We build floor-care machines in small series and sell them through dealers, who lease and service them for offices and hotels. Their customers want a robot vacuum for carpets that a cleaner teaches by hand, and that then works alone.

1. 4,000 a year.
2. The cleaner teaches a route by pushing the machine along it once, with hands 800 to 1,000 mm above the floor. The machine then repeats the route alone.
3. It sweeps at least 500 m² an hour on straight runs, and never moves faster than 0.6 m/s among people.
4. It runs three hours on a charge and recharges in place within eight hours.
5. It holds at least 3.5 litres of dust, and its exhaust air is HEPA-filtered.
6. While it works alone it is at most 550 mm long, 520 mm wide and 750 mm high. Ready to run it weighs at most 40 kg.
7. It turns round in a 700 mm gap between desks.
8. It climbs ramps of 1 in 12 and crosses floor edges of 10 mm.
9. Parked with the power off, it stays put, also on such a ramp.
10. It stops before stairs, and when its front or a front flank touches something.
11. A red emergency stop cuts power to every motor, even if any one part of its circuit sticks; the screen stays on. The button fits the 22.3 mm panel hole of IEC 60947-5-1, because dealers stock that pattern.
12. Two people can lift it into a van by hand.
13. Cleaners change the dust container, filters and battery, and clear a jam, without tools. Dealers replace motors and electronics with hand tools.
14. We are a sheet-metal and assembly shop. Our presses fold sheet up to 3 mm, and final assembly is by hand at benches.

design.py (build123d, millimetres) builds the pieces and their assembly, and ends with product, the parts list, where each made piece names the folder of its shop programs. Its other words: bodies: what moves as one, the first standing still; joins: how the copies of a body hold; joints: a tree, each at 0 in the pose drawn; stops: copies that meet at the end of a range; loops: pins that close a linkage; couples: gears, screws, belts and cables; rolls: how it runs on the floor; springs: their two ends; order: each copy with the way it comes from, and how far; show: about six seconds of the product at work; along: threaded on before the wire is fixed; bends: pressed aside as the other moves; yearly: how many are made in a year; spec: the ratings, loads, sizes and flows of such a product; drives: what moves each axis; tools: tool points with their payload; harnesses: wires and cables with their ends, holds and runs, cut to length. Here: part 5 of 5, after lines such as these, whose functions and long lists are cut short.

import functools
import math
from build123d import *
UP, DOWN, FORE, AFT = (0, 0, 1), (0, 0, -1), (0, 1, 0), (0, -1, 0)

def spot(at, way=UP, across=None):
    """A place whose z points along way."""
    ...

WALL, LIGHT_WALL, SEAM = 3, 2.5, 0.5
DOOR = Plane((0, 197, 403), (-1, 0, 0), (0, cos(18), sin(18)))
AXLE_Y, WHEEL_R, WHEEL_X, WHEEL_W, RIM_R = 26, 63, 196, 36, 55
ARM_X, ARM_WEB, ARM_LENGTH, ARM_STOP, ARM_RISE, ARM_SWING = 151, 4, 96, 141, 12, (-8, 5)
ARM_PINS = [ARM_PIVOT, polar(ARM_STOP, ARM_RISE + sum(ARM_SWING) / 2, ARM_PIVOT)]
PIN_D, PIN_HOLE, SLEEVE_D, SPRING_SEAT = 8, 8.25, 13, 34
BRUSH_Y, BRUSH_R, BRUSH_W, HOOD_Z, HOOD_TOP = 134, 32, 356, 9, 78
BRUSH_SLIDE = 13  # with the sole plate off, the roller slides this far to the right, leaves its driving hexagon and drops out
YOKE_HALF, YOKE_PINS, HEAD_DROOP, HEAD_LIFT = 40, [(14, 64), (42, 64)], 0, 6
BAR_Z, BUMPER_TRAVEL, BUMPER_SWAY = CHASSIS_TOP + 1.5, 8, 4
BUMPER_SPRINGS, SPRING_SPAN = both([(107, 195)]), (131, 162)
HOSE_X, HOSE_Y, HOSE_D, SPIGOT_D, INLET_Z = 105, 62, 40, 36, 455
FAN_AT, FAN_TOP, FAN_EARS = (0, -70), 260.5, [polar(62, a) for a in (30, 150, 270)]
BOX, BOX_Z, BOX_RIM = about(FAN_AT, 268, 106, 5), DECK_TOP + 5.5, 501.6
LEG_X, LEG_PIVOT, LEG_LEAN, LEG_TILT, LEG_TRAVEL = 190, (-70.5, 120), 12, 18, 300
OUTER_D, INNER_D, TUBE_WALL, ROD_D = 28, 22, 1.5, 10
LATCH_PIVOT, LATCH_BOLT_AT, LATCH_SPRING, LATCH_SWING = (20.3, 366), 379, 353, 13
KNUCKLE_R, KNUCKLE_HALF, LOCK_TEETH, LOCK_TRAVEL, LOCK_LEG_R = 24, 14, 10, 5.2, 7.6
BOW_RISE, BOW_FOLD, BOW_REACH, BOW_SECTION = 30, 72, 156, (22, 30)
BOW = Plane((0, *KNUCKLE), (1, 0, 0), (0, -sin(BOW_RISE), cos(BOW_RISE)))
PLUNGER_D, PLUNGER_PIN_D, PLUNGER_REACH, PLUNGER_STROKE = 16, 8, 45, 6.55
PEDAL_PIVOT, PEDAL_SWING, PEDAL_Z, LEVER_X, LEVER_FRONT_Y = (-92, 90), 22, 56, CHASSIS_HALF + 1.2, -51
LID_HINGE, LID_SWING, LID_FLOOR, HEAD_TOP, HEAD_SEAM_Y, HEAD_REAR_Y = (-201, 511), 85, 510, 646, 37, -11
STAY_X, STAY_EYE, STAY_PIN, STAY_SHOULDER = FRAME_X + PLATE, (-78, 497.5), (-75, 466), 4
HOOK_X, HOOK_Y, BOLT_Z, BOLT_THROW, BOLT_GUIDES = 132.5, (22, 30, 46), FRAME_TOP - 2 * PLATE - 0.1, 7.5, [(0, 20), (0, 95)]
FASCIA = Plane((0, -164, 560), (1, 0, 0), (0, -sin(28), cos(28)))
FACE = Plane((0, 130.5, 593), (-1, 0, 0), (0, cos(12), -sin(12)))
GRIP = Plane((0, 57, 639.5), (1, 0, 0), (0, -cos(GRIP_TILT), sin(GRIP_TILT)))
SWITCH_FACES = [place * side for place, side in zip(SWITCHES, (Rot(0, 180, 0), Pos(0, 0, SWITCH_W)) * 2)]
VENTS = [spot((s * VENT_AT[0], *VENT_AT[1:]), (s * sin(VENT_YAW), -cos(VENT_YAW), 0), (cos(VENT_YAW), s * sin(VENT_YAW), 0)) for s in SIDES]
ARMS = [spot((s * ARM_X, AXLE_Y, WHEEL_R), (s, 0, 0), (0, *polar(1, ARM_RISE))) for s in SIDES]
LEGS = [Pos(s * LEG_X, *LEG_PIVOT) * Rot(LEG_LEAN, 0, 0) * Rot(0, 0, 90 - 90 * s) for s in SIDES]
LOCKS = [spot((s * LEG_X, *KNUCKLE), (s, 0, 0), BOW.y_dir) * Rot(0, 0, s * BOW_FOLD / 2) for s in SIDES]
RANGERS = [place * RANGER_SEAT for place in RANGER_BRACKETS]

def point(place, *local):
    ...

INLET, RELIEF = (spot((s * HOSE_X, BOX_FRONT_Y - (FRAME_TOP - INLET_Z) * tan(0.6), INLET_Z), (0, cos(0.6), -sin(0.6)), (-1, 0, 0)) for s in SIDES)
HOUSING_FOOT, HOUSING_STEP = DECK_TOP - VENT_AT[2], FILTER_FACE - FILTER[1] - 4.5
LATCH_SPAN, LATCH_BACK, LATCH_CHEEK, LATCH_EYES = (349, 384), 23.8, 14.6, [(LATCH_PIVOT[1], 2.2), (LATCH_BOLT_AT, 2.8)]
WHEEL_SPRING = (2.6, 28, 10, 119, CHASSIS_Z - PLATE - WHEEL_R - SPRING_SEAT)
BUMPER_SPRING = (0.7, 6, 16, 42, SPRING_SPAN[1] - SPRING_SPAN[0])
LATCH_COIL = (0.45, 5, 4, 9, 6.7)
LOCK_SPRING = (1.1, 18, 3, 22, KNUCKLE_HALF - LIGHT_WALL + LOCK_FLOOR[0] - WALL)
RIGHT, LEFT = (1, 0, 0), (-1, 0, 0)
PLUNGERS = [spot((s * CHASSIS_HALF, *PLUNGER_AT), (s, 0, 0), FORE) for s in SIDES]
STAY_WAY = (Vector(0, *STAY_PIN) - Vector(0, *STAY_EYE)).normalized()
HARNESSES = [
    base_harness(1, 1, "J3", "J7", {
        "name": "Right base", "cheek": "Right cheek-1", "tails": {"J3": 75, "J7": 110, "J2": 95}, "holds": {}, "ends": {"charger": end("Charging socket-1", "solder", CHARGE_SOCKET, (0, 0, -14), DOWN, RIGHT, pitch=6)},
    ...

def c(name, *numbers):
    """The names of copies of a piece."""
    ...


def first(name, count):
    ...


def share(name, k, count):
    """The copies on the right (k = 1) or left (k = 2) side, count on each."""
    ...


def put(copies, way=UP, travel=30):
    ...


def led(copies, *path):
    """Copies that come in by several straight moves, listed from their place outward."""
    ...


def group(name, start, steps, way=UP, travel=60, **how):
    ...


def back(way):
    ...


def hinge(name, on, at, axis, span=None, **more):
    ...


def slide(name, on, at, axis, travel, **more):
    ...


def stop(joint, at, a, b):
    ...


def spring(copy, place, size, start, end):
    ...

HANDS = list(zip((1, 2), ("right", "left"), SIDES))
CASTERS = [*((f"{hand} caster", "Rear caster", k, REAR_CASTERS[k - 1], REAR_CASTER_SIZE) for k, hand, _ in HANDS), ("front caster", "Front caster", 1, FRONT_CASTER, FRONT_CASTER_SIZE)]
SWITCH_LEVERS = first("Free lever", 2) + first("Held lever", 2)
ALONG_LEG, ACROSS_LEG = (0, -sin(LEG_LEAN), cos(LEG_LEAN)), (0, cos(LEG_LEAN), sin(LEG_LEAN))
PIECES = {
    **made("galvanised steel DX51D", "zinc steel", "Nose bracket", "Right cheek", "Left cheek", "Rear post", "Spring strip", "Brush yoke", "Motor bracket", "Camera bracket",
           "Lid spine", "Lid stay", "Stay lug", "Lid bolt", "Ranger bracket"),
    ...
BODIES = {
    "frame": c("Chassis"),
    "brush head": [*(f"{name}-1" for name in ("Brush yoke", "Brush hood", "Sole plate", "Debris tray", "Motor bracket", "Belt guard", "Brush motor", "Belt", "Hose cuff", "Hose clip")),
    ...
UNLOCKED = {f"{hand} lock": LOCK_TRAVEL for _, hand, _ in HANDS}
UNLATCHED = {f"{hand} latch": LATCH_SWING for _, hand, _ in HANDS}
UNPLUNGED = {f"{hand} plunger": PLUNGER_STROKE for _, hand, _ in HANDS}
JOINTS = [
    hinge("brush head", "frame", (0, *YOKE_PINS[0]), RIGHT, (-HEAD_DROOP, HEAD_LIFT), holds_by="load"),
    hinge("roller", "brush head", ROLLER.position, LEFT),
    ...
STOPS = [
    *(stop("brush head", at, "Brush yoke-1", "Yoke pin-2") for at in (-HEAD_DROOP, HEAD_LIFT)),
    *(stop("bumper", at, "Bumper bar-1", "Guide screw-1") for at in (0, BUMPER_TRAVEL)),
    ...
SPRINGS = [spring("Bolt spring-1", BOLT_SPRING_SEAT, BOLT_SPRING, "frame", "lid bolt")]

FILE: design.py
CLINCHED = {  # each sheet's nuts: size, copies, the side that they are pressed in from
    "Chassis": [(5, range(5, 9), UP), (5, range(9, 13), DOWN)],
    "Caster tray": [(5, (1, 2), RIGHT), (5, (3, 4), LEFT), (6, (5,), LEFT), (6, (6,), RIGHT)],
    "Nose bracket": [(6, (3, 4), DOWN)],
    "Right cheek": [(5, (17, 18), DOWN), (6, (1,), DOWN)],
    "Left cheek": [(5, (19, 20), DOWN), (6, (2,), DOWN)],
    "Right frame": [(5, (13, 14, 21, 22), DOWN)],
    "Left frame": [(5, (15, 16, 23, 24), DOWN)],
    "Upper frame": [(4, range(1, 5), DOWN)],
    "Rear post": [(4, range(5, 9), DOWN)],
    "Grip bracket": [(4, range(9, 13), UP)],
    "Camera bracket": [(4, (13, 14), UP), (4, (15, 16), DOWN)],
    "Battery cradle": [(3, (1, 2), FORE)],
}
JOINS = [
    *([copy, f"{host}-1", "press"] for host, rows in CLINCHED.items() for d, numbers, _ in rows for copy in c(f"Clinch nut M{d}", *numbers)),
    *([copy, "Brush hood-1", "press"] for copy in first("Sole insert", 4)),  # melted in
    *([copy, "Chassis-1", "press"] for copy in first("Standoff", 6)),
    *([copy, "Roller core-1", "glue"] for copy in first("Bristle strip", 4)),
    ["Debris tray-1", "Brush hood-1", "snap"], ["Battery-1", "Battery cradle-1", "snap"], ["Inlet spigot-1", "Bag box-1", "weld"], ["Bow liner-1", "Bow-1", "weld"],
    ["Bag grid-1", "Bag box-1", "press"], ["Relief valve-1", "Bag box-1", "snap"], ["Hose-1", "Inlet spigot-1", "press"], ["Hose clip-2", "Hose-1", "clamp"],
    ["Hose cuff-1", "Brush hood-1", "press"], ["Hose clip-1", "Hose cuff-1", "clamp"], ["Edge trim-1", "Deck-1", "clamp"], ["Reed switch-2", "Console-1", "glue"],
    *([f"Brush bearing outer-{k}", "Brush hood-1", "glue"] for k in (2, 3)),
    *([f"{a}-1", f"{b}-1", "glue"] for a, b in (("Reed switch", "Front shell"), ("Lid magnet", "Lid"), ("Lid gasket", "Lid"), ("Fascia", "Console"), ("Screen", "Fascia"),
                                                ("Tub gasket", "Deck"), ("Roller core", "Roller shaft"), ("Brush bearing inner", "Roller shaft"), ("Bow magnet", "Bow liner"))),
]
for k, hand, s in HANDS:
    arm, leg = f"{hand} arm", LEGS[k - 1]
    BODIES[arm] = [*c("Swing arm", k), *c("Gearmotor", k), *share("Gearmotor screw", k, 4), *share("Wheel bearing outer", k, 2)]
    BODIES[f"{hand} wheel"] = [*(f"{name}-{k}" for name in ("Axle", "Gearmotor output", "Bearing spacer", "Wheel", "Tyre", "Axle washer", "Axle screw", "Hub cap", "Cap ring")), *share("Wheel bearing inner", k, 2)]
    BODIES[f"{hand} latch"], BODIES[f"{hand} stay"] = c("Latch", k), c("Lid stay", k)
    BODIES[f"{hand} latch bolt"], BODIES[f"{hand} plunger"] = c("Latch bolt", k) + c("Latch pin", k + 2), c("Plunger pin", k)
    BODIES[f"{hand} lock"] = [*c("Lock ring", k), *c("Lock button", k)]
    JOINTS += [hinge(arm, "frame", (s * ARM_X, *ARM_PINS[0]), RIGHT, ARM_SWING),
               hinge(f"{hand} wheel", arm, ARMS[k - 1].position, LEFT),
               hinge(f"{hand} latch", "handle tilt", point(leg, LATCH_PIVOT[0], 0, LATCH_PIVOT[1]), Plane(leg).y_dir, (0, LATCH_SWING)),
               {**hinge(f"{hand} latch bolt", "handle tilt", point(leg, OUTER_D / 2, 0, LATCH_BOLT_AT), (s, 0, 0)), "type": "slide"},
               slide(f"{hand} plunger", "frame", PLUNGERS[k - 1].position, (-s, 0, 0), PLUNGER_STROKE),
               hinge(f"{hand} stay", "lid", (s * STAY_X, *STAY_EYE), RIGHT),
               slide(f"{hand} lock", "bow", LOCKS[k - 1].position, (-s, 0, 0), LOCK_TRAVEL)]
    STOPS += [*(stop(arm, at, f"Swing arm-{k}", f"Stop sleeve-{k}") for at in ARM_SWING),
              stop("lid", LID_SWING, f"Lid stay-{k}", f"Stay screw-{k + 2}"), stop(f"{hand} latch", 0, f"Latch pin-{k + 2}", f"Collar-{k}"),
              stop(f"{hand} lock", 0, f"Lock ring-{k}", f"Leg knuckle-{k}"), stop(f"{hand} lock", LOCK_TRAVEL, f"Lock button-{k}", f"Leg knuckle-{k}")]
    SPRINGS += [spring(f"Wheel spring-{k}", Pos(s * ARM_X, AXLE_Y, WHEEL_R + SPRING_SEAT), WHEEL_SPRING, arm, "frame"),
                spring(f"Bumper spring-{k}", spot((BUMPER_SPRINGS[k - 1][0], SPRING_SPAN[0], BUMPER_SPRINGS[0][1]), FORE), BUMPER_SPRING, "frame", "bumper"),
                spring(f"Latch spring-{k}", leg * spot((LATCH_BACK, 0, LATCH_SPRING), LEFT), LATCH_COIL, f"{hand} latch", "handle tilt"),
                spring(f"Lock spring-{k}", LOCKS[k - 1] * Pos(0, 0, LIGHT_WALL - KNUCKLE_HALF), LOCK_SPRING, "bow", f"{hand} lock")]
    JOINS += [*([copy, f"Swing arm-{k}", "press"] for copy in share("Wheel bearing outer", k, 2)),
              [f"Latch pin-{k + 2}", f"Latch bolt-{k}", "press"], [f"Clinch nut M4-{k + 16}", f"Stay lug-{k}", "press"],
              *([f"{a}-{k}", f"{b}-{k}", how] for a, b, how in (("Tyre", "Wheel", "overmould"), ("Tube plug", "Outer tube", "press"), ("Collar", "Outer tube", "glue"),
                                                                ("Latch pin", "Collar", "press"), ("Lock button", "Lock ring", "weld"), ("Tube pin", "Inner tube", "press"), ("Leg knuckle", "Inner tube", "glue"),
                                                                ("Vent cap", "Filter housing", "snap"), ("Filter seal", "Filter housing", "glue"))),
              *([f"{a}-{k}", f"{b}-1", how] for a, b, how in (("Screw plug", "Slot deck", "press"), ("Foam ring", "Deck", "glue"),
                                                              ("Door magnet", "Front shell", "glue"), ("Side band", "Front shell", "glue"), ("Rear band", "Front shell", "glue"),
                                                              ("Light strip", "Front shell", "glue"), ("Bow clip", "Console", "glue"), ("Status lamp", "Fascia", "glue"))),
              *([f"Cap ring-{k}", f"{name}-{k}", "press"] for name in ("Hub cap", "Wheel")),  # the squeezed O-ring holds the cap by friction
              [f"Filter housing-{k}", "Deck-1", "glue"],  # a bead of sealant, and its screws hold it
              [f"Grip liner-{k}", f"{hand.title()} grip-1", "weld"], [f"Grip dowel-{k}", f"{hand.title()} grip-1", "press"], [f"Door magnet-{k + 2}", "Door-1", "glue"], [f"Door magnet-{k + 2}", f"Door magnet-{k}", "magnet"], [f"Stop sleeve-{k}", f"Arm pin-{2 * k}", "press"]]
for name, kind, k, (x, y), (r, trail, _, high) in CASTERS:
    BODIES[name], BODIES[f"{name} wheel"] = c(f"{kind} fork", k), c(f"{kind} wheel", k)
    JOINTS += [hinge(name, "frame", (x, y, high - 5), UP), hinge(f"{name} wheel", name, (x, y - trail, r), LEFT)]


def clinched(host):
    # In painted sheets the nuts and standoffs are pressed in before the powder coat
    return [put(c(f"Clinch nut M{d}", *numbers), way, 8) for d, numbers, way in CLINCHED[host]]


def nutted(host, **how):
    return group(f"{host.lower()} with nuts", host, clinched(host), **how)


def caster_steps(n):
    _, kind, k, _, _ = CASTERS[n - 1]
    return [put([f"{kind} {part}-{k}" for part in ("stem", "fork", "wheel")], DOWN), put(c("Caster nut", n))]


def switch_steps(k):
    way = Plane(SWITCH_FACES[k - 1]).z_dir
    return [put(c("Microswitch", k) + [SWITCH_LEVERS[k - 1]], way, 15), put(share("Switch screw", k, 2), way, 15)]


def ranger_steps(k):
    way = Plane(RANGERS[k - 1]).z_dir
    return [put(c("Ranger bracket", k)), put(share("Sensor screw", k + 4, 2)), put(c("Cliff ranger", k), way), put(share("Sensor screw", k + 2, 2), way)]


def wheel_steps(k, hand, s):
    out, inward = (s, 0, 0), (-s, 0, 0)
    bearings = [c("Wheel bearing outer", n) + c("Wheel bearing inner", n) for n in (2 * k - 1, 2 * k)]
    return [put(c("Wheel spring", k), DOWN, 130),
            *group(f"{hand} module", c("Swing arm", k), [put(bearings[0], inward), put(c("Axle", k), inward, 70), put(c("Bearing spacer", k), out, 60), put(bearings[1], out),
                                                         put(c("Gearmotor", k) + c("Gearmotor output", k), inward), put(share("Gearmotor screw", k, 4), out), put(c("Stop sleeve", k), out)], DOWN, 80),
            put(share("Arm pin", k, 2), out, 60), put(share("Pin clip", k, 2), DOWN), *switch_steps(k),
            *group(f"{hand} tyred wheel", c("Wheel", k), [{"put": c("Tyre", k), "in_place": "poured"}], out, 40),
            put(c("Axle washer", k), out), put(c("Axle screw", k), out), *group(f"{hand} cap", c("Hub cap", k), [put(c("Cap ring", k), inward)], out)]


def stay_steps(k, hand, s):
    out = (s, 0, 0)
    return [*group(f"{hand} stay with lug", c("Stay lug", k), [put(c("Clinch nut M4", k + 16), DOWN, 8), put(c("Lid stay", k), back(out)), put(c("Stay screw", k), back(out)), put(c("Stay nut", k), out)], out),
            put(c("Stay screw", k + 2), out), put(c("Stay nut", k + 2), back(out))]


def pivot_steps(k, hand, s):
    out = (s, 0, 0)
    return [put(c("Leg washer", k), out, 45), *group(f"{hand} plugged tube", c("Outer tube", k), [put(c("Tube plug", k), back(ALONG_LEG))], out, 45),
            put(c("Leg washer", k + 2), out, 45), *(put(c(name, k), out, 45) for name in ("Rod washer", "Rod screw"))]


def leg_steps(k, hand, s):
    out = (s, 0, 0)
    return [*group(f"{hand} leg", c("Leg knuckle", k), [
        put(c("Lock ring", k), back(out)), put(c("Lock button", k), out), put(c("Inner tube", k), back(ALONG_LEG), 50), put(c("Tube pin", k), out),
        put(c("Collar", k), back(ALONG_LEG), 410), put(c("Slide bush", 2 * k - 1), out), put(c("Slide bush", 2 * k), back(out)), {"put": c("Felt ring", k), "in_place": "wound"}], out, 40),
        put(c("Knuckle washer", k), back(out)), put(c("Knuckle screw", k), back(out))]


def latch_steps(k, hand, s):
    out = (s, 0, 0)
    return [*(put(c(name, k), out) for name in ("Latch bolt", "Latch spring", "Latch")), put(c("Latch pin", k, k + 2), back(ACROSS_LEG), 40)]


ORDER = [
    {"put": c("Chassis")}, *clinched("Chassis"), put(first("Standoff", 6), DOWN), put(first("Grommet", 2)), put("Lidar"), put(first("Lidar screw", 4), DOWN),
    *(step for k, _, s in HANDS for step in (put(c("Plunger", k) + c("Plunger pin", k), (s, 0, 0)), put(c("Plunger nut", k), (-s, 0, 0)))),
    *(step for k, hand, _ in HANDS for step in group(f"{hand} bay", f"{hand.title()} cheek", [*clinched(f"{hand.title()} cheek"), put(c("Spring peg", k), DOWN), put(c("Peg screw", k), DOWN)], DOWN, 130)),
    *nutted("Right frame"), *nutted("Left frame"), put(first("Frame screw", 8), UP, 15),
    *group("tail", "Caster tray", [*clinched("Caster tray"), *caster_steps(1), *caster_steps(2), put(first("Cliff sensor", 2), AFT), put(first("Sensor screw", 4), AFT),
                                   put("Charging socket", AFT), put("Charging socket nut", FORE)], DOWN, 160),
    put(c("Tray screw", 1) + c("Pedal stop", 2), LEFT), put(c("Tray screw", 2) + c("Pedal stop", 1), RIGHT),
    *group("nose", "Nose bracket", [*clinched("Nose bracket"), *caster_steps(3), put(first("Buffer", 2), FORE), put(first("Buffer screw", 2), AFT)], DOWN),
    put("Yoke hanger", DOWN, 130), put(first("Bracket screw", 4), DOWN),
    *group("brush", "Brush hood", [
        put(first("Sole insert", 4), DOWN), put(c("Brush yoke") + c("Motor bracket")), put(first("Hood screw", 8)), put(c("Brush motor") + c("Brush motor shaft"), RIGHT), put(first("Brush motor screw", 4), LEFT),
        put("Motor pulley", LEFT), put("Set screw", DOWN, 10),
        *(put(c("Brush bearing outer", k) + c("Brush bearing inner", k), LEFT) for k in (2, 3)), put("Drive stub", RIGHT), put("Pulley shim", LEFT), put("Roller pulley", LEFT), put(c("Set screw", 2)),
        put("Belt", LEFT), put("Belt guard", LEFT), put(first("Guard screw", 2), RIGHT, 15),
        put("Hose cuff"), put("Hose clip")], DOWN, 110),
    put(first("Yoke pin", 2), RIGHT, 95), put(c("Pin clip", 5, 6), DOWN),
    *(step for hand in HANDS for step in wheel_steps(*hand)),
    put("Pedal washer", RIGHT), *group("brake", "Pedal lever", [put(c("Pedal") + c("Brake shoe")), put(first("Pedal screw", 4), DOWN)], RIGHT),
    put("Pedal wave washer", RIGHT), put("Pedal bolt", RIGHT),
    put(c("Pedal washer", 2), LEFT), *group("left brake", "Left lever", [put(c("Left pedal") + c("Brake shoe", 2)), put(share("Pedal screw", 2, 4), DOWN)], LEFT),
    put(c("Pedal wave washer", 2), LEFT), put(c("Pedal bolt", 2), LEFT),
    put(first("Glide washer", 4)), put("Bumper bar"), put(first("Guide washer", 4)), put(first("Guide screw", 4)), *switch_steps(3), *switch_steps(4),
    put("Spring strip"), put(first("Strip screw", 2)), put(first("Bumper spring", 2)), put(first("Spring guide", 2), AFT, 45), put(first("Spring stud", 2), FORE),
    put("Power board"), put(first("Board screw", 6)),
    put("Slot deck", UP, 100), put(first("Slot screw", 2), UP, 40), put(first("Screw plug", 2)),
    *group("fan deck", "Deck", [
        put(c("Foam ring") + c("Tub gasket"), DOWN), put(c("Foam ring", 2)), put("Edge trim", RIGHT, 8),
        *group("fan unit", c("Fan") + c("Impeller"), [put(first("Fan mount", 3))], DOWN), put(first("Fan screw", 3), DOWN), put(first("Fan nut", 3)),
        put("Fan tub", DOWN, 90), put(first("Tub screw", 7), DOWN),
        put("Computer"), put(first("Computer screw", 4)), *ranger_steps(1), *ranger_steps(2), *nutted("Rear post"), put(first("Post screw", 2), UP, 250)], UP, 100),
    put(first("Deck screw", 4)), *group("battery bay", "Battery cradle", [*clinched("Battery cradle"), put("Battery socket", AFT), put(first("Socket screw", 2), AFT)]), put(first("Cradle screw", 4)),
    *group("hinged flap", "Flap", [put(first("Flap hinge base", 2) + first("Flap hinge leaf", 2), FORE), put(first("Flap screw", 2), FORE)], AFT), put(first("Flap hinge screw", 4), AFT),
    put("Rear cover", AFT, 150), put(first("Cover screw", 4), UP, 250), put(first("Filter housing", 2)), put(first("Housing screw", 4), UP, 250),
    *group("top frame", "Upper frame", [*clinched("Upper frame"), put("Lid bolt", DOWN), put(first("Bolt washer", 2), DOWN), put(first("Bolt screw", 2), DOWN), put("Bolt spring", DOWN), put("Bolt guide", AFT, 60),
                                        *(step for hand in HANDS for step in stay_steps(*hand))], UP, 230),
    put(share("Deck screw", 2, 4)),
    put("Handle rod", RIGHT, 400),
    *(step for hand in HANDS for step in pivot_steps(*hand)),
    *(led(f"{hand.title()} cover", (0, 0, 6), (s * 70, 0, 0)) for _, hand, s in HANDS), put(share("Cover screw", 2, 4)),
    *group("back", "Rear panel", [put(c("Power switch") + c("Power button"), AFT), put("Power switch nut", FORE)], path=[[0, -5, 0], [260 * v for v in ALONG_LEG]]),
    put(first("Panel screw", 2), FORE, 420),
    *group("lined box", "Bag box", [put("Motor filter", UP, 230), put("Bag grid", UP, 230)], UP, 230),
    led("Inlet spigot", Plane(INLET).z_dir * -36, (0, 0, 90)), put("Relief valve", Plane(RELIEF).z_dir), {"put": c("Hose"), "in_place": "threaded"}, {"put": c("Hose clip", 2), "along": "Hose-1"},
    *group("front", "Front shell", [put(first("Door magnet", 2), DOOR.z_dir), put(first("Side band", 2) + first("Rear band", 2)), put(first("Light strip", 2) + c("Reed switch"))], path=[[0, 0, 13], [0, 440, 0]]),
    put(first("Roof screw", 4)), led(c("Dust bag") + c("Bag collar"), Plane(INLET).y_dir * 50, (0, 0, 180)),
    put(c("Lid hinge base") + c("Lid hinge leaf")), put(first("Hinge screw", 4)),
    *group("head", "Lid", [
        put("Lid spine"), put(first("Spine screw", 2), DOWN), put(c("Lid gasket") + c("Lid magnet"), DOWN),
        *group("side eye", "Grip bracket", [*clinched("Grip bracket"), put("Code camera", RIGHT), put(first("Code camera screw", 2), RIGHT)]),
        *group("face", "Camera bracket", [*clinched("Camera bracket"), put(c("Depth camera") + c("Camera glass"), FACE.z_dir), put(first("Camera screw", 2), back(FACE.z_dir), 8),
                                          put("Camera cover", FACE.z_dir, 110), put(first("Face screw", 2), back(FACE.z_dir), 15)], path=[[0, 0, 18], [0, 100, 0]]),
        put(first("Lid screw", 2), DOWN), put("Lid strap", DOWN), put(first("Strap screw", 4), DOWN),
        *(step for k, hand, s in HANDS for step in group(f"{hand} lined grip", f"{hand.title()} grip", [put(c("Grip liner", k), (-s, 0, 0)), put(c("Grip dowel", k), back(GRIP.z_dir), 40)])),
        *(put(c("Grip screw", k), (-s, 0, 0), 20) for k, _, s in HANDS), put(first("Grip foot screw", 2), back(GRIP.y_dir)),
        put("Head board"), put(first("Head board screw", 4)), *group("console with reed", "Console", [put(c("Reed switch", 2), back(BOW.z_dir))], UP, 140), put(first("Console screw", 2), DOWN),
        *group("crown", "Top plate", [put(c("Stop switch") + c("Stop knob"), UP, 70), put("Ring nut", DOWN, 45)], UP, 80), put(first("Well screw", 2)), put(first("Bow clip", 2))],
           path=[[0, 0, 100]], aside={"Lid bolt-1": [0, -BOLT_THROW, 0]}),
    put(first("Leaf screw", 4) + first("Lug screw", 2), UP, 150),
    *group("display", "Fascia", [put("Screen", back(FASCIA.z_dir)), put(c("Start switch") + c("Start button"), FASCIA.z_dir), put(c("Ring nut", 2), back(FASCIA.z_dir)), put(first("Status lamp", 2), FASCIA.z_dir)]),
    *group("handle", "Bow", [*group("bow underside", "Bow liner", [put("Bow magnet", BOW.z_dir)], back(BOW.z_dir)),
                             *(step for k, hand, s in HANDS for step in (put(c("Lock spring", k), (s, 0, 0)), *leg_steps(k, hand, s)))], ALONG_LEG, 460),
    *(step for hand in HANDS for step in latch_steps(*hand)),
    *(put(c(name, k), Plane(VENTS[k - 1]).z_dir) for k, _, _ in HANDS for name in ("Filter seal", "Filter", "Vent cap")),
    put("Bumper", FORE, 230), put(first("Bumper screw", 8), DOWN, 200),
    *group("brush roller", "Roller core", [put(first("Bristle strip", 4), RIGHT, 370), put("Roller shaft", RIGHT, 60), put(c("Brush bearing outer") + c("Brush bearing inner"), RIGHT)],
           path=[[BRUSH_SLIDE, 0, 0], [0, 0, -80]]),
    put("Sole plate", DOWN), put(first("Sole screw", 4), DOWN), put("Debris tray", DOWN, 70),
    put("Battery", FORE, 240), *group("battery door", "Door", [put(c("Door magnet", 3, 4), back(DOOR.z_dir))], DOOR.z_dir),
]

WORKING = {"roller": 2160, "fan": 3600}

product = {
    "name": "Commercial robot vacuum (Whiz type)",
    "yearly": 4000,
    "pieces": PIECES,
    "bodies": BODIES,
    "joins": JOINS,
    "joints": JOINTS,
    "stops": STOPS,
    "springs": SPRINGS,
    "couples": [{"follows": "brush rotor", "drive": "roller", "between": ["Motor pulley-1", "Roller pulley-1"], "belt": "Belt-1"}],
    "loops": [*({"between": [f"{hand} stay", "frame"], "type": "slot", "at": [s * STAY_X, *STAY_PIN], "axis": RIGHT, "along": list(STAY_WAY)} for _, hand, s in HANDS),
              *({"between": [f"{hand} latch", f"{hand} latch bolt"], "type": "slot", "at": point(LEGS[k - 1], LATCH_PIVOT[0], 0, LATCH_BOLT_AT), "axis": ACROSS_LEG, "along": ALONG_LEG} for k, hand, _ in HANDS)],
    "bends": [*(list(pair) for pair in zip(SWITCH_LEVERS, ("Gearmotor-1", "Gearmotor-2", "Bumper bar-1", "Bumper bar-1"))), *([buffer, "Bumper-1"] for buffer in first("Buffer", 2)),
              *([clip, part] for clip in first("Bow clip", 2) for part in ("Bow-1", "Bow liner-1")), *(["Hose-1", part] for part in ("Brush hood-1", "Hose cuff-1", "Hose clip-1"))],
    "rolls": {"along": FORE, "wheels": [*([f"{hand} wheel", f"Tyre-{k}"] for k, hand, _ in HANDS), *([f"{name} wheel", f"{kind} wheel-{k}"] for name, kind, k, _, _ in CASTERS)]},
    "drives": [*({"joint": f"{hand} wheel", "by": [f"Gearmotor-{k}", f"Gearmotor output-{k}"], "rated": 3, "peak": 6, "speed": 455} for k, hand, _ in HANDS),
               {"joint": "roller", "by": ["Brush motor-1", "Brush motor shaft-1"], "rated": 0.37, "peak": 0.8, "speed": 7200},
               {"joint": "fan", "by": ["Fan-1", "Impeller-1"], "rated": 0.1, "peak": 0.14, "speed": 120000}],
    "tools": [{"on": "Bag box-1", "at": [*FAN_AT, BOX_Z + 8], "payload_kg": 1.5}],
    "harnesses": HARNESSES,
    "order": ORDER,
    "show": [{"move": {"roll": 400, **WORKING}, "seconds": 2, "steady": True},
             {"move": {"bumper": BUMPER_TRAVEL, "brush head": HEAD_LIFT}, "seconds": 0.2},
             {"move": {"roll": 300, "bumper": 0, "brush head": 0, **UNLOCKED, **UNLATCHED, **UNPLUNGED}, "seconds": 0.6},
             {"move": {"bow": BOW_FOLD, "right pedal": PEDAL_SWING, "left pedal": PEDAL_SWING}, "seconds": 0.8},
             {"move": {"handle slide": LEG_TRAVEL, "handle tilt": LEG_TILT, "lid bolt": BOLT_THROW}, "seconds": 1.1},
             {"move": {"lid": LID_SWING, "flap": 100, **dict.fromkeys({**UNLOCKED, **UNLATCHED, **UNPLUNGED}, 0)}, "seconds": 1.3}],
    "spec": {"size": [455, 474, 653], "grams": 36000, "volts": 25.2, "watts": 190, "run_hours": 3,
             "loads": [{"on": f"{hand.title()} grip-1", "newtons": 177, "way": list(UP)} for _, hand, _ in HANDS],  # lifted by both grips
             "flows": [{"of": "air", "in": [HOSE_X, BRUSH_Y, HOOD_TOP], "out": [HOSE_X, FAN_AT[1], INLET_Z], "bore": 30},
                       *({"of": "air", "in": [*FAN_AT, BOX_Z + 5], "out": point(vent, 0, 0, HOUSING_STEP - 5)} for vent in VENTS)]},
}
